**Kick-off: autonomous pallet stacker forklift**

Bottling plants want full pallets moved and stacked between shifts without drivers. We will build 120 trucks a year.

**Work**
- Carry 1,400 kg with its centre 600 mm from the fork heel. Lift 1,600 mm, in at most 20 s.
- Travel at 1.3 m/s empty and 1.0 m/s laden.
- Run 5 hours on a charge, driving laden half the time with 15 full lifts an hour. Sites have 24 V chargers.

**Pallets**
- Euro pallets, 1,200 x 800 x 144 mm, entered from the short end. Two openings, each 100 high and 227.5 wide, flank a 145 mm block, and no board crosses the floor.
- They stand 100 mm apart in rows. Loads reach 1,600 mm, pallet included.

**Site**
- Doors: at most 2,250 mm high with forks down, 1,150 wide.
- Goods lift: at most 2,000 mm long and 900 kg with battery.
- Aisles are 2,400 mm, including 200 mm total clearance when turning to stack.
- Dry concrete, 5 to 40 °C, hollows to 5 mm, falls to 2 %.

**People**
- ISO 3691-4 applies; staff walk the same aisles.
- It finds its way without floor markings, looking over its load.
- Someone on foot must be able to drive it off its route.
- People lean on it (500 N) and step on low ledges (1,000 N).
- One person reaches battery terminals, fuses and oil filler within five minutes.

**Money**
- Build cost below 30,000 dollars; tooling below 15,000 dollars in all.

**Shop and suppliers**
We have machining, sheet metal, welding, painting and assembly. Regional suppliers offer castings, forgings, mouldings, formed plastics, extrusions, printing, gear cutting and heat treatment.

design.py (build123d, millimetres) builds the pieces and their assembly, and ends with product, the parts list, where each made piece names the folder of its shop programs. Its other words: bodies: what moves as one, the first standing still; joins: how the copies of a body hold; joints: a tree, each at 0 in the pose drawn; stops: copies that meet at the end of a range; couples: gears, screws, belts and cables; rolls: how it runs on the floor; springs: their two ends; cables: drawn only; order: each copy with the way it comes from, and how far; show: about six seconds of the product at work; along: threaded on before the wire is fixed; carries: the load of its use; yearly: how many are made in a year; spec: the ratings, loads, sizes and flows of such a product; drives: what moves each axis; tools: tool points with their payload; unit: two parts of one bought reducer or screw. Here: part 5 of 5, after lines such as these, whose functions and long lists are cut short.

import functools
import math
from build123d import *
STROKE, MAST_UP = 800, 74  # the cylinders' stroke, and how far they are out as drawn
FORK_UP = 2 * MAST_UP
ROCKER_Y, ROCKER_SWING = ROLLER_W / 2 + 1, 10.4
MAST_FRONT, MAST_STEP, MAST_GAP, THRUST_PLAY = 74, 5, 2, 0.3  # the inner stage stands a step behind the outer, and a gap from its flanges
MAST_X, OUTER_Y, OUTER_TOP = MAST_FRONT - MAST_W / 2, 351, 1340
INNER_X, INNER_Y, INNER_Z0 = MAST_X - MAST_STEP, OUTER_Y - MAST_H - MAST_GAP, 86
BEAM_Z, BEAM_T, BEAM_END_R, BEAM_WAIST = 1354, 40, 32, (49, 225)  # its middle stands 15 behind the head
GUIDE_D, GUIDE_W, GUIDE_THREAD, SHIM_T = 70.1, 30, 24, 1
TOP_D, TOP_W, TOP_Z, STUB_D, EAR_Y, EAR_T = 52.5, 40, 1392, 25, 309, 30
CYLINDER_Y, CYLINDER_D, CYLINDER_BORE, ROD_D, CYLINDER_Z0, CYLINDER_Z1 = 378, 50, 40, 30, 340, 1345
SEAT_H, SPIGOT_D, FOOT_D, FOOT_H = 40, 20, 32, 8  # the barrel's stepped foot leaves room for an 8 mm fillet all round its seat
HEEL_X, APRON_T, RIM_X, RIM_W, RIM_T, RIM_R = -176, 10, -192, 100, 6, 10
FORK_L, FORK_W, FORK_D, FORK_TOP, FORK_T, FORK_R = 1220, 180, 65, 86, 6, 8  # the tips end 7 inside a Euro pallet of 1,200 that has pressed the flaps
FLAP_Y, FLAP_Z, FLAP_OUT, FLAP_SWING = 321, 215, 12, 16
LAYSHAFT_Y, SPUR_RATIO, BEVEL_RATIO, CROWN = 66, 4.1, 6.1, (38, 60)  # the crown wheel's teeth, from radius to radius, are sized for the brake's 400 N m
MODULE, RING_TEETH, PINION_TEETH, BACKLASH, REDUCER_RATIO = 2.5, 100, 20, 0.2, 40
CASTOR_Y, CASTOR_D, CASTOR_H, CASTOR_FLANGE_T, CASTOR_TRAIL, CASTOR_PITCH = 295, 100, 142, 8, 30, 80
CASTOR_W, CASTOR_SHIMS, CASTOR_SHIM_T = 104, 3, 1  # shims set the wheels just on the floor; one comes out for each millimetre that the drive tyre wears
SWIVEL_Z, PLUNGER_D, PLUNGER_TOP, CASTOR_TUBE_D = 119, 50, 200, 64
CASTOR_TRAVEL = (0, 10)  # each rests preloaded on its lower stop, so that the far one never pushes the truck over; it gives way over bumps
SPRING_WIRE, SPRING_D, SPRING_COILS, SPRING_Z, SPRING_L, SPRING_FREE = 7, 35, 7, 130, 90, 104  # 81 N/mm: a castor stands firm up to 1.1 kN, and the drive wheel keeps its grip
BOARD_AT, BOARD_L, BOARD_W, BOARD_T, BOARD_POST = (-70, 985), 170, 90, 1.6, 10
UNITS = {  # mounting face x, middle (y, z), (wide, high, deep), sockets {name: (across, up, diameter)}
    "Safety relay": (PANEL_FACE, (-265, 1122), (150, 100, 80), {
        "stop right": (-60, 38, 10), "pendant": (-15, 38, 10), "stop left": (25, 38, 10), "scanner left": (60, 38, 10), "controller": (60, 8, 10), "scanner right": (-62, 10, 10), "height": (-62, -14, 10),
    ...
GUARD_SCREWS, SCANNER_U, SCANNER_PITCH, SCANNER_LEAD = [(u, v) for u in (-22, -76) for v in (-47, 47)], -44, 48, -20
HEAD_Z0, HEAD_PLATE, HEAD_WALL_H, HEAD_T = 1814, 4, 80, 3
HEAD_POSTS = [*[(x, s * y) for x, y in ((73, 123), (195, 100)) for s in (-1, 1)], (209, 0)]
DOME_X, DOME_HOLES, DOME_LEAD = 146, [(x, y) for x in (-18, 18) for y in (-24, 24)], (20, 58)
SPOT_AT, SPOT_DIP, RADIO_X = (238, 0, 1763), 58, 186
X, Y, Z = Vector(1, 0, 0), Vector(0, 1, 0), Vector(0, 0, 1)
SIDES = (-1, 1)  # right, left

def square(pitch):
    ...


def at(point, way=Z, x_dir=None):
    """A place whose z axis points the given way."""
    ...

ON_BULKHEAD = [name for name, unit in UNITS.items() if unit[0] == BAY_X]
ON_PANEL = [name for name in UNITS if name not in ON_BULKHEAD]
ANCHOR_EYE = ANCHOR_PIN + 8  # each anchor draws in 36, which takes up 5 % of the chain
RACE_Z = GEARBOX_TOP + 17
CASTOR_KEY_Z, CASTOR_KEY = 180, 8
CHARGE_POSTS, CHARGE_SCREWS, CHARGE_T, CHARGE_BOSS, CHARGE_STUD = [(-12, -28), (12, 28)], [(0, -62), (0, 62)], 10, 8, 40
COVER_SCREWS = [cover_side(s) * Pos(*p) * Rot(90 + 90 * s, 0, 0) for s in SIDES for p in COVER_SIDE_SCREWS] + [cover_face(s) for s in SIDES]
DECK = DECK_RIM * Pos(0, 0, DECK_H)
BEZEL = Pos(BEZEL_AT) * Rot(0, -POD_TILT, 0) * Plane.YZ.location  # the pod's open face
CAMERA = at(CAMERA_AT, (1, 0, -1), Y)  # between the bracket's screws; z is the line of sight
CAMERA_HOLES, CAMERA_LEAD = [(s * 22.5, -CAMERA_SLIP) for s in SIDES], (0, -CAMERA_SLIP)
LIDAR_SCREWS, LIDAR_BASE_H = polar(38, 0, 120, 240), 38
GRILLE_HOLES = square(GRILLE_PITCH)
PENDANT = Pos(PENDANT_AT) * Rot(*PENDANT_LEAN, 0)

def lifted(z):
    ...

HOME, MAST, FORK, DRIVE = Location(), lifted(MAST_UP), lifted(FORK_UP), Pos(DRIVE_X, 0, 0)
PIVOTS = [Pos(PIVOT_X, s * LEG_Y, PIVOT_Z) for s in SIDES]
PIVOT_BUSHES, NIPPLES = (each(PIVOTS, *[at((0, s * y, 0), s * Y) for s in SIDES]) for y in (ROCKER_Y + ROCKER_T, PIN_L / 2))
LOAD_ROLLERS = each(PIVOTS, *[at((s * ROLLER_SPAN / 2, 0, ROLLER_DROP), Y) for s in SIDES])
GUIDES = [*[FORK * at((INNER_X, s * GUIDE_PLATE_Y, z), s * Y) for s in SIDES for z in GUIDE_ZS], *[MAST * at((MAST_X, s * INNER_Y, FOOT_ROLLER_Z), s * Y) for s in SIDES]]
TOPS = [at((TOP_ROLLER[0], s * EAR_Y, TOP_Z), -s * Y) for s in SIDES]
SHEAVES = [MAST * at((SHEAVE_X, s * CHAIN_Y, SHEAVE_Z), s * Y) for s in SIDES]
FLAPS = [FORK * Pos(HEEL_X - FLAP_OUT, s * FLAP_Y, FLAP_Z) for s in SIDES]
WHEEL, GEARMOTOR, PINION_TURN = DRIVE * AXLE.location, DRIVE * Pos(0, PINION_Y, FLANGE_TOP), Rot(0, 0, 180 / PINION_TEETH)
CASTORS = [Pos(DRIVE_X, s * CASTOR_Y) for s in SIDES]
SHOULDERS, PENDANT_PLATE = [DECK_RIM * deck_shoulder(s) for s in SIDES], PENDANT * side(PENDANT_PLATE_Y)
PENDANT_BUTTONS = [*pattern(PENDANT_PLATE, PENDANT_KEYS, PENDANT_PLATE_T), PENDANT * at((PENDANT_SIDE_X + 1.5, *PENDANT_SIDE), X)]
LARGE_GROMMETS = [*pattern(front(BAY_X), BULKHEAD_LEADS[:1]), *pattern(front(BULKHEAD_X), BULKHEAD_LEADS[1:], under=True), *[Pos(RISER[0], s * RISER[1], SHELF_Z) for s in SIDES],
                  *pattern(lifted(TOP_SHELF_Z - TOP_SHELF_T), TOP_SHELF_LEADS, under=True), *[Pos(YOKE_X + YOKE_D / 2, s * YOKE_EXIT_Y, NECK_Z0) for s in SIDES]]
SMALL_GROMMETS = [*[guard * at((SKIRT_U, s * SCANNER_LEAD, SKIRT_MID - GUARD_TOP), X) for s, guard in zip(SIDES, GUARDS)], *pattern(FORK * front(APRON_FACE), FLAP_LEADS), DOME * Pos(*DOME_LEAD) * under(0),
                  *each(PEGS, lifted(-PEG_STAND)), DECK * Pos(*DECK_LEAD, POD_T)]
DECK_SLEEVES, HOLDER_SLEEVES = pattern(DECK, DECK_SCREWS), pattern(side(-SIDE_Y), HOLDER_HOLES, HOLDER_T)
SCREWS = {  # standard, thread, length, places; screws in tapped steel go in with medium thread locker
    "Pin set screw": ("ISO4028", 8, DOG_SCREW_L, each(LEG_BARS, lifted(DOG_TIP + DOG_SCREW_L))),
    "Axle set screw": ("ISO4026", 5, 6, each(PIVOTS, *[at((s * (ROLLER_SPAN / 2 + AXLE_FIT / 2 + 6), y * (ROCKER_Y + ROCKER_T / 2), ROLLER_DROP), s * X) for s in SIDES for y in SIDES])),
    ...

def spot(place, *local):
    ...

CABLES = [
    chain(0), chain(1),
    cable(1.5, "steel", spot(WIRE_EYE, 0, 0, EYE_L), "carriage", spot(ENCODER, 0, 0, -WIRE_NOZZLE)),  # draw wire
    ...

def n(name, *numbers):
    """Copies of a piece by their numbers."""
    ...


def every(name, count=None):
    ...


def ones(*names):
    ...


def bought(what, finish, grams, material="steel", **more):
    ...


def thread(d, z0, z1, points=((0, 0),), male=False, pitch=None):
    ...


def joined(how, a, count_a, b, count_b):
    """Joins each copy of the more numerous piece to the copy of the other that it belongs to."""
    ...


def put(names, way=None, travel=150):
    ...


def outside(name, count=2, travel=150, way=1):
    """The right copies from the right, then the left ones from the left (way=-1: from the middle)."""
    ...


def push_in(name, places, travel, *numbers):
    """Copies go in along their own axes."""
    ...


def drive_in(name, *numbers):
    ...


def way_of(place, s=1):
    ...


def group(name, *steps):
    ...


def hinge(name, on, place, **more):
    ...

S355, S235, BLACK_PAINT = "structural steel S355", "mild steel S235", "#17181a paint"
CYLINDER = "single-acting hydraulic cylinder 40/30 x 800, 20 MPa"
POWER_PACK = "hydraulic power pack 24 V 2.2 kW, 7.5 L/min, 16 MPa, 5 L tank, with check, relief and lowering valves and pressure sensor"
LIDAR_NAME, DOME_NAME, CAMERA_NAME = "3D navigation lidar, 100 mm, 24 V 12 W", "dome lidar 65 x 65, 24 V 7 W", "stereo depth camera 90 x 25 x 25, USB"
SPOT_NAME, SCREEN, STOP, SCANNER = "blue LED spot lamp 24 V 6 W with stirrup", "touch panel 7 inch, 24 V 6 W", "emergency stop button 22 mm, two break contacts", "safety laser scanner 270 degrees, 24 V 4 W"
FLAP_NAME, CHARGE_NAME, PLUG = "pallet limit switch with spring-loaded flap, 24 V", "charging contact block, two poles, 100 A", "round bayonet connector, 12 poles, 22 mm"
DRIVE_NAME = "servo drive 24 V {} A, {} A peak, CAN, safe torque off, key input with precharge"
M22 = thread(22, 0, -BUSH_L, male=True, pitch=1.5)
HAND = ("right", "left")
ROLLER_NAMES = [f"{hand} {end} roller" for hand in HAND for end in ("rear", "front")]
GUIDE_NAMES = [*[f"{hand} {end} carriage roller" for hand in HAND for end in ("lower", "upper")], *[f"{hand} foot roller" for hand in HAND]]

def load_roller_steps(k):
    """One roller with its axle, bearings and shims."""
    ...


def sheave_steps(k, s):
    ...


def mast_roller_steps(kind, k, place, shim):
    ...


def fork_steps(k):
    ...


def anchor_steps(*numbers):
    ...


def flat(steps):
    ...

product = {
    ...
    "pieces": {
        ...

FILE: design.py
        "Height switch": bought("inductive safety switch M12, range 4 mm, two outputs, 24 V", "nickel", 25, "brass", threads=thread(12, 0, -50, male=True, pitch=1)),
        "Cylinder barrel": bought(CYLINDER, BLACK_PAINT, 6600, threads=thread(12, 1 - SEAT_H, 27 - SEAT_H)),
        "Cylinder rod": bought(CYLINDER, "chrome", 5400, threads=thread(12, BEAM_Z - CYLINDER_Z0, BEAM_Z - CYLINDER_Z0 - 26)),
        "Leak-off elbow": bought(CYLINDER, BLACK_PAINT, 45),
        "Leak-off nut": bought(CYLINDER, "zinc steel", 15),
        "Chain anchor": bought("leaf chain anchor M16 for BL534", "blackened steel", 215, threads=thread(16, -25, ANCHOR_EYE - 22, male=True)),
        "Anchor nut": {"bought": "ISO4032 M16"},
        "Height encoder": bought("draw-wire encoder 2,000 mm, 24 V, CAN", "aluminium", 450, "aluminium"),
        "Fork photocell": bought("diffuse photocell M12, 24 V", "nickel", 25, "brass", threads=thread(12, 0, -50, male=True, pitch=1)),
        "Pallet switch": bought(FLAP_NAME, "black plastic", 300, "zinc"),
        "Pallet flap": bought(FLAP_NAME, BLACK_PAINT, 420),
        "Junction box": bought("sensor junction box, six M12 ports", "black plastic", 120, "PA6"),
        "Battery": bought("lithium iron phosphate battery 24 V 200 Ah with management board, protection, thermistors and disconnect switch", "#2f6f48 paint", 56000),
        "Valve block": bought(POWER_PACK, "aluminium", 4500, "aluminium"),
        "Pump motor": bought(POWER_PACK, "#2b2d30 paint", 9000),
        "Oil tank": bought(POWER_PACK, "#e8e4d4 plastic", 4450, "HDPE"),
        "Plate spacer": bought("spacer 12 x 6.4 x 10, aluminium", "aluminium", 2, "aluminium"),
        "Safety relay": bought("two-channel safety controller with speed and angle monitor and test-pulsed two-pole outputs of 2 A, 24 V 5 W", "yellow plastic", 800, "PC"),
        "Navigation controller": bought("navigation controller 24 V 48 W, fanless, with CAN, Ethernet and USB 3", "#3a4048 paint", 2000, "aluminium"),
        "Network switch": bought("Ethernet switch with power over Ethernet, 24 V 4 W", "#30507a paint", 300, "aluminium"),
        "Converter": bought("isolated converter 24 V to 24 V 250 W", "aluminium", 550, "aluminium"),
        "Pump contactor": bought("contactor 200 A with mirror contact, coil 24 V with suppressor", "black plastic", 480, "PBT"),
        "Valve driver": bought("proportional valve driver 24 V, current-controlled to 1.5 A, with ramps, CAN and a separate feed to its power stage", "black plastic", 120, "PBT"),
        "Main contactor": bought("contactor 300 A with blow-out magnets and mirror contact, coil 24 V", "black plastic", 850, "PBT"),
        "Return bar": bought("insulated busbar 300 A, four studs", "black plastic", 300, "PBT"),
        "Main fuse": bought("fuse 250 A in its holder", "#7a2a20 plastic", 150, "PBT"),
        "Branch fuses": bought("fuse holder, four ways, 40 A, 15 A and two of 5 A", "black plastic", 160, "PBT"),
        "Traction drive": bought(DRIVE_NAME.format(80, 200), "#2b2d30 paint", 1500, "aluminium"),
        "Steering drive": bought(DRIVE_NAME.format(20, 50), "#2b2d30 paint", 450, "aluminium"),
        "Board post": bought("hexagon spacer M3 x 10, male-female", "brass", 2, "brass", threads=thread(3, 0, -5, male=True) + thread(3, BOARD_POST, BOARD_POST - 7.5)),
        "Head post": bought("hexagon spacer M5 x 80, male-female", "zinc steel", 34, threads=thread(5, 0, -7, male=True) + thread(5, HEAD_WALL_H, HEAD_WALL_H - 12.5)),
        "Lidar base": bought(LIDAR_NAME, "aluminium", 550, "aluminium", threads=thread(4, 0, 10, LIDAR_SCREWS)),
        "Lidar window": bought(LIDAR_NAME, "#0c120e plastic", 330, "PC"),
        "Lidar cap": bought(LIDAR_NAME, "aluminium", 110, "aluminium"),
        "Antenna": bought("rod antenna 2.4 and 5 GHz, M8 bulkhead", "black plastic", 20, "ABS", threads=thread(8, 0, -8, male=True, pitch=1)),
        "Antenna nut": {"bought": "ISO4035 M8x1"},
        "Radio": bought("wireless client with powered Ethernet ports, 24 V 6 W", "#30507a paint", 220, "aluminium"),
        "Green lamp": bought("green LED signal lamp 22 mm, 24 V 2 W", "#3dff8a plastic", 35, "PC", threads=M22),
        "Obstacle lidar": bought(DOME_NAME, "#70747c paint", 230, "aluminium", threads=thread(3, 0, -7, DOME_HOLES)),
        "Obstacle lidar dome": bought(DOME_NAME, "#14242e plastic", 35, "PC"),
        "Depth camera": bought(CAMERA_NAME, "aluminium", 68, "aluminium", threads=thread(3, 0, 7, [(x, 0) for x, _ in CAMERA_HOLES])),
        "Camera glass": bought(CAMERA_NAME, "#101014 plastic", 4, "PC"),
        "Spot lamp": bought(SPOT_NAME, BLACK_PAINT, 300, "aluminium", threads=thread(6, HEAD_Z0 - SPOT_AT[2], HEAD_Z0 - SPOT_AT[2] - 7)),
        "Spot lens": bought(SPOT_NAME, "#5a6cff plastic", 15, "PC"),
        "Spot pivot screw": bought(SPOT_NAME, "zinc steel", 2),
        "Stop collar": bought("yellow legend collar 60 mm", "#e8e040 plastic", 3, "PC"),
        "Stop switch": bought(STOP, "black plastic", 35, "PA6", threads=M22),
        "Stop mushroom": bought(STOP, "#d8302c plastic", 15, "PA6"),
        "Pendant mushroom": bought(STOP, "#d8302c plastic", 11, "PA6"),
        "Key switch": bought("key switch 22 mm, 24 V", "chrome", 60, "zinc", threads=M22),
        "Lit button": bought("lit push button 22 mm, 24 V", "#aab8ff plastic", 30, "PC", threads=M22),
        "Pendant socket": bought(PLUG, "nickel", 70, "zinc", threads=M22),
        "Pendant plug": bought(PLUG, "nickel", 110, "zinc"),
        "Panel nut": bought("panel nut M22 x 1.5", "nickel", 9, "brass", threads=thread(22, 0, 5, pitch=1.5)),
        "Touch panel": bought(SCREEN, "#2b2d30 plastic", 480, "ABS"),
        "Touch glass": bought(SCREEN, "#7f88a8 plastic", 40, "glass"),
        "Sounder": bought("voice sounder 80 mm, 24 V 5 W, with M4 inserts", "black plastic", 180, "ABS", threads=thread(4, 0, -6, GRILLE_HOLES)),
        "Charging block": bought(CHARGE_NAME, "black plastic", 160, "PA6"),
        "Charging pad": bought(CHARGE_NAME, "copper", 95, "copper", threads=thread(8, -10, -CHARGE_STUD, male=True)),
        "Charging nut": {"bought": "ISO4032 M8", "finish": "brass", "material": "brass"},
        "Charging lug": bought("compression cable lug DIN 46235, M8, 25 mm2, tinned copper", "nickel", 17, "copper"),
        "Lug washer": {"bought": "ISO7089 M8"},
        "Lug spring washer": bought("conical spring washer DIN 6796 M8, tightened flat", "blackened steel", 3, "spring steel"),
        "Lid washer": {"bought": "ISO7089 M5"},
        "Bracket washer": {"bought": "ISO7089 M4"},
        "Charger screw nut": {"bought": "ISO7040 M5"},
        "Holder nut": {"bought": "ISO7040 M6"},
        "Cover peg": bought("bonding peg 12 x 30 on a 24 mm base", "black plastic", 4, "ABS"),
        "Contact edge": bought("safety contact edge 38 x 30, 8.2 kOhm, self-adhesive", "#2a2a28 rubber", 1300, "rubber EPDM"),
        "Corner scanner": bought(SCANNER, "#2468b0 paint", 220, "aluminium", threads=thread(4, 0, -9, square(SCANNER_PITCH))),
        "Scanner hood": bought(SCANNER, "#101014 plastic", 40, "PC"),
        "Pendant button": bought("push button 12 mm, 24 V", "black plastic", 6, "PA6", threads=thread(12, 0, -14, male=True, pitch=1)),
        "Button nut": bought("panel nut M12 x 1", "nickel", 1.4, "brass", threads=thread(12, 0, 3, pitch=1)),
        "Lamp nut": {"bought": "ISO4035 M8x1"},
        "Sensor nut": bought("lock nut M12 x 1", "nickel", 4.5, "brass", threads=thread(12, 0, 4, pitch=1)),
        "Cover sleeve": bought("flanged steel spacer sleeve for M6, cut to 3.4", "zinc steel", 2.3),
        "Black cover sleeve": bought("flanged steel spacer sleeve for M6, black, cut to 3.4", "blackened steel", 2.3),
        "Deck sleeve": bought("flanged steel spacer sleeve for M6, cut to 3.15", "zinc steel", 2.3),
        "Holder sleeve": bought("flanged steel spacer sleeve for M6, 8 long", "zinc steel", 2.2),
        "Large grommet": bought("cable grommet for a 24 mm hole", "black rubber", 3, "rubber EPDM"),
        "Small grommet": bought("cable grommet for a 16 mm hole", "black rubber", 1.5, "rubber EPDM"),
        "Pendant lamp": bought("LED pilot lamp 8 mm, 24 V", "white plastic", 3, "PC", threads=thread(8, 0, -14, male=True, pitch=1)),
        "Bend relief": bought("cable gland M12 with bend protection", "black plastic", 10, "PA6", threads=thread(12, 0, 10, male=True, pitch=-1.5)),
    },
    "bodies": {
        "frame": ones("Sill"),
        "steering": [*ones("Gearbox case", "Axle seal", "Slewing gear", "Traction stator", "Traction brake", "Traction encoder", "Target spacer"), *every("Axle taper bearing", 2), *every("Layshaft bearing", 2), *every("Gear ring screw"), *every("Motor screw")],
        "traction": [*ones("Wheel axle", "Wheel rim", "Drive tyre"), *every("Wheel screw")],
        "layshaft": ones("Layshaft"),
        "traction rotor": ones("Traction rotor", "Input pinion"),
        "steering pinion": ones("Steering shaft", "Pinion key", "Steering pinion", "Pinion washer", "Pinion screw"),
        "steering rotor": ones("Steering rotor"),
        "inner mast": [*ones("Top beam", "Middle tie", "Foot tie", "Inner upright", "Left inner upright"), *n("Guide stub", 5, 6), *n("Stub shim", 5, 6), *flat(every(name, 2) for name in ("Rail end", "Sheave pin", "Cylinder rod", "Rod screw")),
                       *every("Sheave cheek", 4), *every("Sheave bearing inner ring", 4), *every("Sheave shim", 6), *n("End washer", 3, 4), *n("End screw", 3, 4)],
        "carriage": [*ones("Apron", "Carriage rim", "Chain bar", "Junction box", "Height encoder"), *flat(every(name, 4) for name in ("Fork bar", "Flap screw", "Guide stub", "Stub shim")),
                     *flat(every(name, 2) for name in ("Guide plate", "Heel packer", "Heel plate", "Fork", "Fork nose", "Lead tube", "Fork photocell", "Pallet switch", "Junction screw", "Encoder screw")),
                     *n("Chain anchor", 3, 4), *n("Anchor nut", 5, 6, 7, 8), *n("Sensor nut", 2, 3), *n("Small grommet", 3, 4), *n("Lead gland", 2)],
        **{f"{hand} rocker": [*flat(n(name, 2 * k - 1, 2 * k) for name in ("Rocker", "Pivot bush", "Roller axle")), *flat(n(name, *range(4 * k - 3, 4 * k + 1)) for name in ("Roller bearing inner ring", "Roller shim", "Axle set screw"))]
           for k, hand in enumerate(HAND, 1)},
        **{name: [*n("Load roller", k), *n("Roller bearing outer ring", 2 * k - 1, 2 * k)] for k, name in enumerate(ROLLER_NAMES, 1)},
        **{f"{hand} castor plunger": n("Castor plunger", k) for k, hand in enumerate(HAND, 1)},
        **{f"{hand} castor": n("Castor fork", k) for k, hand in enumerate(HAND, 1)},
        **{f"{hand} castor wheel": n("Castor wheel", k) for k, hand in enumerate(HAND, 1)},
        **{f"{hand} sheave": [*n("Sheave", k), *n("Sheave bearing outer ring", 2 * k - 1, 2 * k)] for k, hand in enumerate(HAND, 1)},
        **{name: [copy] for name, copy in zip(GUIDE_NAMES, every("Guide roller", 6))},
        **{f"{hand} top roller": n("Top roller", k) for k, hand in enumerate(HAND, 1)},
        **{f"{hand} flap": n("Pallet flap", k) for k, hand in enumerate(HAND, 1)},
    },
    "joins": [
        # MIG fillet and edge welds
        *flat(joined("weld", *pair) for pair in (
            ("Leg bottom", 2, "Sill", 1), ("Leg bar", 4, "Sill", 1), ("Leg top", 2, "Sill", 1), ("Leg bar", 4, "Leg bottom", 2), ("Leg bar", 4, "Leg top", 2), ("Leg nose", 2, "Leg bottom", 2), ("Leg nose", 2, "Leg top", 2),
            ("Outer upright", 2, "Sill", 1), ("Cylinder seat", 2, "Outer upright", 2), ("Side stay", 2, "Outer upright", 2), ("Outer upright", 2, "Bulkhead", 1), ("Sill", 1, "Bulkhead", 1),
            ("Anchor lug", 2, "Bulkhead", 1), ("Lead lug", 1, "Bulkhead", 1), ("Peg tab", 2, "Shelf", 2), ("Web", 2, "Bulkhead", 1), ("Castor plate", 2, "Bulkhead", 1), ("Castor plate", 2, "Web", 2), ("Skirt", 2, "Bulkhead", 1), ("Skirt", 2, "Web", 2), ("Skirt", 2, "Castor plate", 2),
            ("Shelf", 2, "Bulkhead", 1), ("Shelf", 2, "Web", 2), ("Lower side", 2, "Bulkhead", 1), ("Side lug", 6, "Bulkhead", 1), ("Scanner guard", 2, "Lower side", 2), ("Scanner guard", 2, "Skirt", 2),
            ("Guard bar", 4, "Scanner guard", 2), ("Bumper lug", 4, "Skirt", 2), ("Top shelf", 1, "Bulkhead", 1), ("Side tab", 2, "Top shelf", 1), ("Front tab", 2, "Top shelf", 1), ("Deck bracket", 4, "Top shelf", 1),
            *[(bar, 1, upright, 1) for bar in ("Foot tie", "Middle tie", "Top beam") for upright in ("Inner upright", "Left inner upright")], ("Rail end", 2, "Top beam", 1), ("Sheave cheek", 4, "Top beam", 1),
            ("Carriage rim", 1, "Apron", 1), ("Guide plate", 2, "Apron", 1), ("Fork bar", 4, "Apron", 1), ("Guide plate", 2, "Chain bar", 1), ("Fork", 2, "Apron", 1),
            ("Guide plate", 2, "Fork", 2), ("Heel packer", 2, "Guide plate", 2), ("Heel plate", 2, "Guide plate", 2), ("Heel plate", 2, "Fork", 2), ("Heel plate", 2, "Apron", 1),
            ("Fork bar", 4, "Fork", 2), ("Fork nose", 2, "Fork", 2), ("Lead tube", 2, "Fork", 2),
            ("Yoke face", 2, "Yoke outer strip", 1), ("Yoke face", 1, "Yoke inner strip", 2), ("Yoke foot", 2, "Yoke outer strip", 1), ("Yoke foot", 2, "Yoke inner strip", 2), ("Neck", 1, "Yoke outer strip", 1),
            ("Neck floor", 1, "Neck", 1), ("Head floor", 1, "Neck", 1), ("Head wall", 1, "Head floor", 1), ("Head back", 1, "Head wall", 1), ("Head back", 1, "Head floor", 1),
            ("Bumper rail", 1, "Bumper plate", 1), ("Bumper rib", 6, "Bumper plate", 1), ("Pod face", 1, "Pod wall", 1))),
        ["Rail end-1", "Inner upright-1", "weld"], ["Rail end-2", "Left inner upright-1", "weld"],  # butt welds, ground flush
        *joined("weld", "Roller ear", 2, "Outer upright", 2),  # double-bevel welds, right through
        *[["Yoke face-2", half, "weld"] for half in every("Yoke inner strip", 2)],
        ["Fork bar-1", "Heel packer-1", "weld"], ["Fork bar-4", "Heel packer-2", "weld"], ["Fork bar-2", "Heel plate-1", "weld"], ["Fork bar-3", "Heel plate-2", "weld"],
        *flat(joined("press", *pair) for pair in (("Pivot bush", 4, "Rocker", 4), ("Roller bearing outer ring", 8, "Load roller", 4), ("Sheave bearing outer ring", 4, "Sheave", 2), ("Flange dowel", 2, "Shelf", 2))),
        *[[f"Large grommet-{k}", wall, "press"] for k, wall in enumerate([*ones("Bulkhead") * 2, *every("Shelf", 2), *ones("Top shelf") * 3, *ones("Yoke outer strip") * 2], 1)],
        *[[f"Small grommet-{k}", wall, "press"] for k, wall in enumerate([*every("Skirt", 2), *ones("Apron", "Apron", "Neck floor"), *every("Peg tab", 2), *ones("Pod floor")], 1)],
        ["Input pinion-1", "Traction rotor-1", "press"],
        ["Touch glass-1", "Touch panel-1", "glue"],
        *joined("glue", "Cover peg", 2, "Cover", 1),
        ["Contact edge-1", "Bumper rail-1", "glue"],
        ["Pendant housing-1", "Pendant holder-1", "rests"],
    ],
    "joints": [
        hinge("steering", "frame", DRIVE * lifted(RACE_Z), range=[-110, 110]),
        hinge("traction", "steering", WHEEL),
        hinge("layshaft", "steering", DRIVE * Pos(0, LAYSHAFT_Y, 210)),
        hinge("traction rotor", "steering", DRIVE * lifted(400)),
        hinge("steering pinion", "frame", GEARMOTOR),
        hinge("steering rotor", "frame", GEARMOTOR * lifted(140)),
        {"name": "inner mast", "type": "slide", "on": "frame", "moves": "inner mast", "at": [MAST_X, 0, 800], "axis": [0, 0, 1], "range": [-MAST_UP, STROKE - MAST_UP]},
        {"name": "carriage", "type": "slide", "on": "inner mast", "moves": "carriage", "at": [INNER_X, 0, 500], "axis": [0, 0, 1], "range": [-MAST_UP, STROKE - MAST_UP]},
        *[hinge(f"{hand} rocker", "frame", p * at((0, 0, 0), Y), range=[-ROCKER_SWING, ROCKER_SWING], holds_by="load") for hand, p in zip(HAND, PIVOTS)],
        *[hinge(name, f"{name.split()[0]} rocker", p) for name, p in zip(ROLLER_NAMES, LOAD_ROLLERS)],
        *[{"name": f"{hand} castor plunger", "type": "slide", "on": "frame", "moves": f"{hand} castor plunger", "at": spot(p, 0, 0, CASTOR_KEY_Z), "axis": [0, 0, 1], "range": list(CASTOR_TRAVEL)} for hand, p in zip(HAND, CASTORS)],
        *[hinge(f"{hand} castor", f"{hand} castor plunger", p * lifted(SWIVEL_Z - 6)) for hand, p in zip(HAND, CASTORS)],
        *[hinge(f"{hand} castor wheel", f"{hand} castor", p * at((-CASTOR_TRAIL, 0, CASTOR_D / 2), Y)) for hand, p in zip(HAND, CASTORS)],
        *[hinge(f"{hand} sheave", "inner mast", p) for hand, p in zip(HAND, SHEAVES)],
        *[hinge(name, "inner mast" if "foot" in name else "carriage", p * lifted(MAST_GAP + GUIDE_W / 2)) for name, p in zip(GUIDE_NAMES, GUIDES)],
        *[hinge(f"{hand} top roller", "frame", p * lifted(EAR_Y - INNER_Y + TOP_W / 2)) for hand, p in zip(HAND, TOPS)],
        *[hinge(f"{hand} flap", "carriage", p * at((0, 0, 0), Y), range=[-FLAP_SWING, 0], holds_by=[f"Pallet flap-{k}", f"Pallet switch-{k}"]) for k, (hand, p) in enumerate(zip(HAND, FLAPS), 1)],  # the switch's own spring holds the flap out
    ],
    "stops": [
        *[{"joint": "inner mast", "at": end, "between": ones("Cylinder rod", "Cylinder barrel")} for end in (-MAST_UP, STROKE - MAST_UP)],
        *[{"joint": f"{hand} rocker", "at": s * ROCKER_SWING, "between": [f"Rocker-{2 * k}", f"Leg top-{k}"]} for k, hand in enumerate(HAND, 1) for s in SIDES],
        *[{"joint": f"{hand} flap", "at": end, "between": [f"Pallet flap-{k}", "Apron-1"]} for k, hand in enumerate(HAND, 1) for end in (-FLAP_SWING, 0)],
        *[{"joint": f"{hand} castor plunger", "at": end, "between": [f"Castor plunger-{k}", f"Castor top-{k}"]} for k, hand in enumerate(HAND, 1) for end in CASTOR_TRAVEL],
    ],
    "springs": [{"copy": f"Castor spring-{k}", "from": ["frame", spot(p, 0, 0, SPRING_Z + SPRING_L)], "to": [f"{hand} castor plunger", spot(p, 0, 0, SPRING_Z)]} for k, (hand, p) in enumerate(zip(HAND, CASTORS), 1)],
    "couples": [
        {"follows": "layshaft", "drive": "traction", "ratio": BEVEL_RATIO, "between": ones("Layshaft", "Wheel axle"), "unit": True},
        {"follows": "traction rotor", "drive": "layshaft", "ratio": -SPUR_RATIO, "between": ones("Input pinion", "Layshaft"), "unit": True},
        {"follows": "steering pinion", "drive": "steering", "ratio": -RING_TEETH / PINION_TEETH, "between": ones("Steering pinion", "Slewing gear")},
        {"follows": "steering rotor", "drive": "steering pinion", "ratio": REDUCER_RATIO, "between": ones("Steering rotor", "Steering shaft"), "unit": True},
        {"follows": "carriage", "drive": "inner mast", "ratio": 1, "cable": True},
    ],
    "drives": [
        {"joint": "traction", "by": ones("Traction stator", "Traction rotor"), "rated": 100, "peak": 250, "speed": 750, "brake": True},
        {"joint": "steering", "by": ones("Steering stator", "Steering rotor"), "rated": 210, "peak": 450, "speed": 60, "brake": False},
        {"joint": "inner mast", "by": ones("Cylinder barrel", "Cylinder rod"), "rated": 36000, "peak": 40000, "speed": 50, "brake": True},
    ],
    "tools": [{"on": "Fork-1", "at": [HEEL_X - 600, 0, FORK_TOP + FORK_UP], "payload_kg": 1400}],
    "rolls": {"along": [1, 0, 0], "driven_by": "traction",
              "wheels": [["traction", "Drive tyre-1"], *[[name, f"Load roller-{k}"] for k, name in enumerate(ROLLER_NAMES, 1)], *[[f"{hand} castor wheel", f"Castor wheel-{k}"] for k, hand in enumerate(HAND, 1)]]},
    "carries": [{"on": every("Fork", 2), "newtons": 13700}],
    "cables": CABLES,
    "order": [
        # chassis
        put(ones("Sill")), put(every("Leg bottom", 2), -Z), put(every("Leg bar", 4), Z), put(every("Leg nose", 2), Z), put(every("Leg top", 2), Z),
        put(every("Outer upright", 2), Z), put(every("Roller ear", 2), -X), *outside("Cylinder seat"), *outside("Side stay"), put(ones("Bulkhead"), X), put([*every("Anchor lug", 2), *ones("Lead lug")], -X),
        put(every("Web", 2), X), put(every("Castor plate", 2), X), put(every("Skirt", 2), X, 250), put(every("Shelf", 2), X), put(every("Peg tab", 2), Z), *outside("Lower side"), *outside("Side lug", 6),
        put(every("Bumper lug", 4), -Z, 40), put(every("Scanner guard", 2), Z), put(every("Guard bar", 4), Z), put(ones("Top shelf"), Z), put(every("Side tab", 2), Z), put(every("Front tab", 2), Z), put(every("Deck bracket", 4), Z),
        *drive_in("Stay screw"), *push_in("Large grommet", LARGE_GROMMETS, 18, 1, 2, 3, 4, 5), *push_in("Small grommet", SMALL_GROMMETS, 12, 1, 2, 6, 7), put(ones("Lead gland"), -Z, 12), put(ones("Wire eye"), Z, 15),
        # load rollers and castors
        *flat([load_roller_steps(2 * k - 1), load_roller_steps(2 * k),
               *[group(f"bushed {j}", put(n("Rocker", j)), *push_in("Pivot bush", PIVOT_BUSHES, 15, j)) for j in (2 * k - 1, 2 * k)],
               group(f"rocker {k}", put([f"@bushed {2 * k - 1}"]), put([f"@roller {2 * k - 1}"], Y, 30), put([f"@roller {2 * k}"], Y, 30), put([f"@bushed {2 * k}"], Y, 30),
                     *drive_in("Axle set screw", *range(4 * k - 3, 4 * k + 1))),
               group(f"pin {k}", put(n("Rocker pin", k)), *push_in("Grease nipple", NIPPLES, 10, 2 * k - 1, 2 * k)),
               put([f"@rocker {k}"], -Z, 90), put([f"@pin {k}"], s * Y, 130)] for k, s in enumerate(SIDES, 1)),
        *drive_in("Pin set screw"),
        *flat([group(f"castor {k}", put([f"Castor {part}-{k}" for part in ("top", "spring", "plunger", "fork", "wheel")]), *[put(n("Castor shim", CASTOR_SHIMS * (k - 1) + j + 1), Z, 100) for j in range(CASTOR_SHIMS)]),
               put([f"@castor {k}"], -Z, 200)] for k in (1, 2)), *drive_in("Castor screw"),
        # drive unit
        group("gearmotor", put(ones("Steering reducer", "Steering stator", "Steering rotor", "Steering shaft")), put(ones("Pinion key"), PINION_TURN.x_axis.direction, 15), put(ones("Steering pinion"), -Z, 40),
              put(ones("Pinion washer"), -Z, 10), *drive_in("Pinion screw")),
        group("drive unit", put([*ones("Gearbox case", "Wheel axle", "Axle seal", "Layshaft", "Input pinion"), *every("Axle taper bearing", 2), *every("Layshaft bearing", 2)]),
              put(ones("Wheel rim", "Drive tyre"), -Y, 100), *drive_in("Wheel screw"), put(ones("Slewing gear", "Slewing hub"), Z, 50), put(ones("Target spacer"), Z, 15), *drive_in("Gear ring screw"),
              put(ones("Drive flange"), Z, 50), *drive_in("Hub ring screw"), put(ones("Traction stator", "Traction rotor", "Traction brake", "Traction encoder"), Z, 100), *drive_in("Motor screw"),
              put(["@gearmotor"], Z, 80), *drive_in("Gearmotor screw"), put(ones("Straight-ahead switch"), Z, 40), put(ones("Sensor nut"), Z, 35)),
        put(["@drive unit"], X, 300), put(every("Flange dowel", 2), Z, 40), *drive_in("Flange bolt"),
        *anchor_steps(1, 2),
        # mast, carriage and lift
        group("carriage", put(ones("Apron")), put(ones("Carriage rim"), X), *fork_steps(1), *fork_steps(2), put(every("Heel packer", 2), X), put(every("Guide plate", 2), X, 220), put(every("Heel plate", 2), X, 220), put(ones("Chain bar"), X),
              *flat(mast_roller_steps("Guide", k, GUIDES[k - 1], k) for k in range(1, 5)), *anchor_steps(3, 4), put(n("Lead gland", 2), -Z, 12), put(ones("Height encoder"), Z, 20), *drive_in("Encoder screw"), put(every("Fork photocell", 2), -X, 60),
              {"put": n("Sensor nut", 2, 3), "path": [[35, 0, 0], [0, 0, -60]]}, *push_in("Small grommet", SMALL_GROMMETS, 12, 3, 4),
              *[put([f"Pallet switch-{k}", f"Pallet flap-{k}"], -X, 60) for k in (1, 2)], *drive_in("Flap screw"), put(ones("Junction box"), X, 60), *drive_in("Junction screw")),
        group("beam", put(ones("Top beam")), put(every("Sheave cheek", 4), -Z)),
        group("mast", put(ones("Foot tie")), put(ones("Inner upright"), -Y), put(ones("Left inner upright"), Y), put(ones("Middle tie"), X), put(every("Rail end", 2), Z), put(["@beam"], Z, 160),
              *flat(sheave_steps(k, s) for k, s in enumerate(SIDES, 1)), *flat(mast_roller_steps("Guide", k, GUIDES[k - 1], k) for k in (5, 6)), put(["@carriage"], -Z, 650)),
        *[put([f"Cylinder barrel-{k}", f"Cylinder rod-{k}", f"Leak-off elbow-{k}", f"Leak-off nut-{k}"], Z, 1150) for k in (1, 2)],
        *[{"put": n(name, k), "path": [[0, 0, -drop], [0, 80 * s, 0]]} for k, s in enumerate(SIDES, 5) for name, drop in (("End washer", 7), ("End screw", 28))],
        *outside("Cylinder strap", 2, 70), *drive_in("Strap screw"),
        put(["@mast"], Z, 1400), *drive_in("Rod screw"), *flat([*mast_roller_steps("Top", k, TOPS[k - 1], 6 + k), put(n("End washer", k), s * Y, 10), *drive_in("End screw", k)] for k, s in enumerate(SIDES, 1)),
        *flat([group(f"pad {k}", put(n("Side pad", k)), *push_in("Pad adjuster", SCREWS["Pad adjuster"][3], 40, 2 * k - 1, 2 * k)), {"put": [f"@pad {k}"], "path": [[0, 0, 60], [120, 0, 0]]}] for k in (1, 2)),
        put(every("Pad washer", 4), X, 10), *drive_in("Pad screw"),
        put(every("Front wear plug", 2), X, 20), put(ones("Height switch"), X, 20), put(n("Sensor nut", 4), X, 45),
        # power and electrics
        put(ones("Valve block", "Pump motor", "Oil tank"), X, 250), *drive_in("Pack screw"), put(ones("Battery tray"), X, 250), *drive_in("Tray screw"),
        group("electrics", put(ones("Electrical plate")), put(every("Board post", 6), X, 15), put(ones("Interface board"), X, 20), *drive_in("Board screw"), put(ones(*ON_PANEL), X, 100), *drive_in("Box screw", *range(1, 2 * len(ON_PANEL) + 1))),
        put(every("Plate spacer", 4), X, 20), put(["@electrics"], X, 250), *drive_in("Plate screw"), put(ones(*ON_BULKHEAD), X, 250), *drive_in("Box screw", *range(2 * len(ON_PANEL) + 1, 2 * len(UNITS) + 1)),
        {"put": ones("Battery"), "path": [[0, 0, 30], [260, 0, 0]]}, *drive_in("Battery screw"),
        # yoke and head
        group("camera", put(ones("Camera bracket")), put(ones("Depth camera", "Camera glass"), way_of(CAMERA), 30), *drive_in("Camera screw")),
        group("head lid", put(ones("Head lid")), put(ones("Lidar base", "Lidar window", "Lidar cap"), Z, 30), *drive_in("Lidar screw"), put(every("Antenna", 2), Z, 15), put(every("Antenna nut", 2), -Z, 10)),
        group("yoke", put(ones("Yoke face")), put(ones("Yoke outer strip"), X), put(n("Yoke inner strip", 1), X), put(n("Yoke inner strip", 2), X), put(n("Yoke face", 2), X), put(every("Yoke foot", 2), -Z), put(ones("Neck"), Z), put(ones("Neck floor"), X),
              put(ones("Head floor"), Z), put(ones("Head wall"), Z), put(ones("Head back"), Z), put(every("Neck knee", 2), X, 80), *drive_in("Knee screw"),
              *push_in("Large grommet", LARGE_GROMMETS, 18, 8, 9), *push_in("Small grommet", SMALL_GROMMETS, 12, 5),
              put(ones("Obstacle lidar", "Obstacle lidar dome"), -Z, 30), *drive_in("Dome screw"), put(["@camera"], X, 90), *outside("Bracket washer", 4, 10), *drive_in("Bracket screw"),
              put([*ones("Spot lamp", "Spot lens"), *every("Spot pivot screw", 2)], X, 90), *drive_in("Spot screw"),
              *outside("Green lamp", 2, 50), put(n("Panel nut", 7), Y, 45), put(n("Panel nut", 8), -Y, 45), put(ones("Radio"), Z, 90), put(every("Radio screw"), Z, 95), put(every("Head post", len(HEAD_POSTS)), Z, 90),
              put(["@head lid"], Z, 30), put(every("Lid washer", len(HEAD_POSTS)), Z, 10), *drive_in("Lid screw")),
        put(["@yoke"], Z, 150), *drive_in("Yoke screw"), *push_in("Large grommet", LARGE_GROMMETS, 18, 6, 7),
        # covers
        put(ones("Service hatch"), X), *drive_in("Hatch screw"),
        group("bumper", put(ones("Bumper plate")), put(ones("Bumper rail"), -Z), put(every("Bumper rib", 6), Z), put(ones("Contact edge"), -Z, 60)),
        put(["@bumper"], X, 380), *drive_in("Bumper screw"),
        *flat([group(f"scanner {k}", put(n("Guard lid", k)), put([f"Corner scanner-{k}", f"Scanner hood-{k}"], -Z, 30), *drive_in("Scanner screw", *range(4 * k - 3, 4 * k + 1))), put([f"@scanner {k}"], Z, 110)] for k in (1, 2)),
        *drive_in("Guard screw"),
        group("deck", put(ones("Deck")), *flat([put(n("Stop collar", k), way_of(p), 10), put([f"Stop switch-{k}", f"Stop mushroom-{k}"], way_of(p), 50), put(n("Panel nut", k), way_of(p, -1), 70)] for k, p in enumerate(SHOULDERS, 1)),
              put([*ones("Key switch"), *every("Lit button", 2)], way_of(DECK), 50), put(ones("Pendant socket", "Pendant plug"), way_of(DECK), 50), put(n("Panel nut", 3, 4, 5, 6), way_of(DECK, -1), 70),
              *push_in("Deck sleeve", DECK_SLEEVES, 10)),
        {"put": ["@deck"], "path": [[0, 0, 70], [260, 0, 0]]},
        put(ones("Pod floor"), way_of(DECK), 60), {"put": n("Deck screw", 1, 2), "path": [tuple(way_of(DECK, 20)), [200, 0, 0]]}, *drive_in("Deck screw", 3, 4), *push_in("Small grommet", SMALL_GROMMETS, 12, 8),
        group("pod", put(ones("Pod wall")), put(ones("Pod face"), way_of(BEZEL))), put(["@pod"], way_of(DECK), 70), *drive_in("Pod screw"),

        put(ones("Touch panel", "Touch glass"), way_of(BEZEL), 40), put(ones("Bezel"), way_of(BEZEL), 40), *drive_in("Bezel screw"),
        group("right side", put(ones("Right side plate")), put(ones("Grille"), -Y, 20), put(ones("Sounder"), Y, 20), *drive_in("Grille screw"), put(ones("Pendant holder"), -Y, 20),
              *push_in("Holder sleeve", HOLDER_SLEEVES, 12), *drive_in("Holder screw"), put(every("Holder nut", 2), Y, 12)),
        group("left side", put(ones("Left side plate")), put([*ones("Charging block"), *every("Charging pad", 2)], Y, 30), put(n("Charging nut", 1, 3), -Y, 30),
              *[put(every(name, 2), -Y, 25) for name in ("Charging lug", "Lug washer", "Lug spring washer")], put(n("Charging nut", 2, 4), -Y, 20), *drive_in("Charger screw"),
              put(every("Charger screw nut", 2), -Y, 12)),
        put(["@right side"], -Y, 60), put(["@left side"], Y, 60), *drive_in("Side plate screw"),
        group("pendant face", put(ones("Pendant plate")), put(["Stop switch-3", "Pendant mushroom-1"], way_of(PENDANT_PLATE), 50), put(n("Panel nut", 9), way_of(PENDANT_PLATE, -1), 45),
              put([*every("Pendant button", 2), *ones("Pendant lamp")], way_of(PENDANT_PLATE), 20), put([*ones("Lamp nut"), *every("Button nut", 2)], way_of(PENDANT_PLATE, -1), 20)),
        group("pendant", put(ones("Pendant housing")), put(ones("Bend relief"), way_of(PENDANT, -1), 15), put(n("Pendant button", 3), way_of(PENDANT_BUTTONS[2]), 20),
              {"put": n("Button nut", 3), "path": [tuple(way_of(PENDANT_BUTTONS[2], -15)), tuple(way_of(PENDANT_PLATE, 50))]}, put(["@pendant face"], way_of(PENDANT_PLATE), 50), *drive_in("Pendant screw")),
        {"put": ["@pendant"], "path": [tuple(way_of(PENDANT, 25)), [0, -120, 0]]},
        # the cover goes on last, and so comes off alone
        group("cover", put(ones("Cover")), put(every("Cover peg", 2), -X, 40)), put(["@cover"], X, 260),
        *push_in("Cover sleeve", COVER_SCREWS[:4], 10), *push_in("Black cover sleeve", COVER_SCREWS[4:], 10), *drive_in("Cover screw"),
    ],
    "show": [
        {"move": {"inner mast": -MAST_UP}, "seconds": 0.7},
        {"move": {"traction": -360}, "seconds": 1.3},
        {"move": {"inner mast": STROKE - MAST_UP}, "seconds": 2},
        {"move": {"traction": 0}, "seconds": 1.3},
        {"move": {"inner mast": 0, "steering": 90}, "seconds": 1.5},
        {"move": {"steering": 0}, "seconds": 0.7},
    ],
    "spec": {"grams": 680000, "volts": 24, "watts": 4350},
}
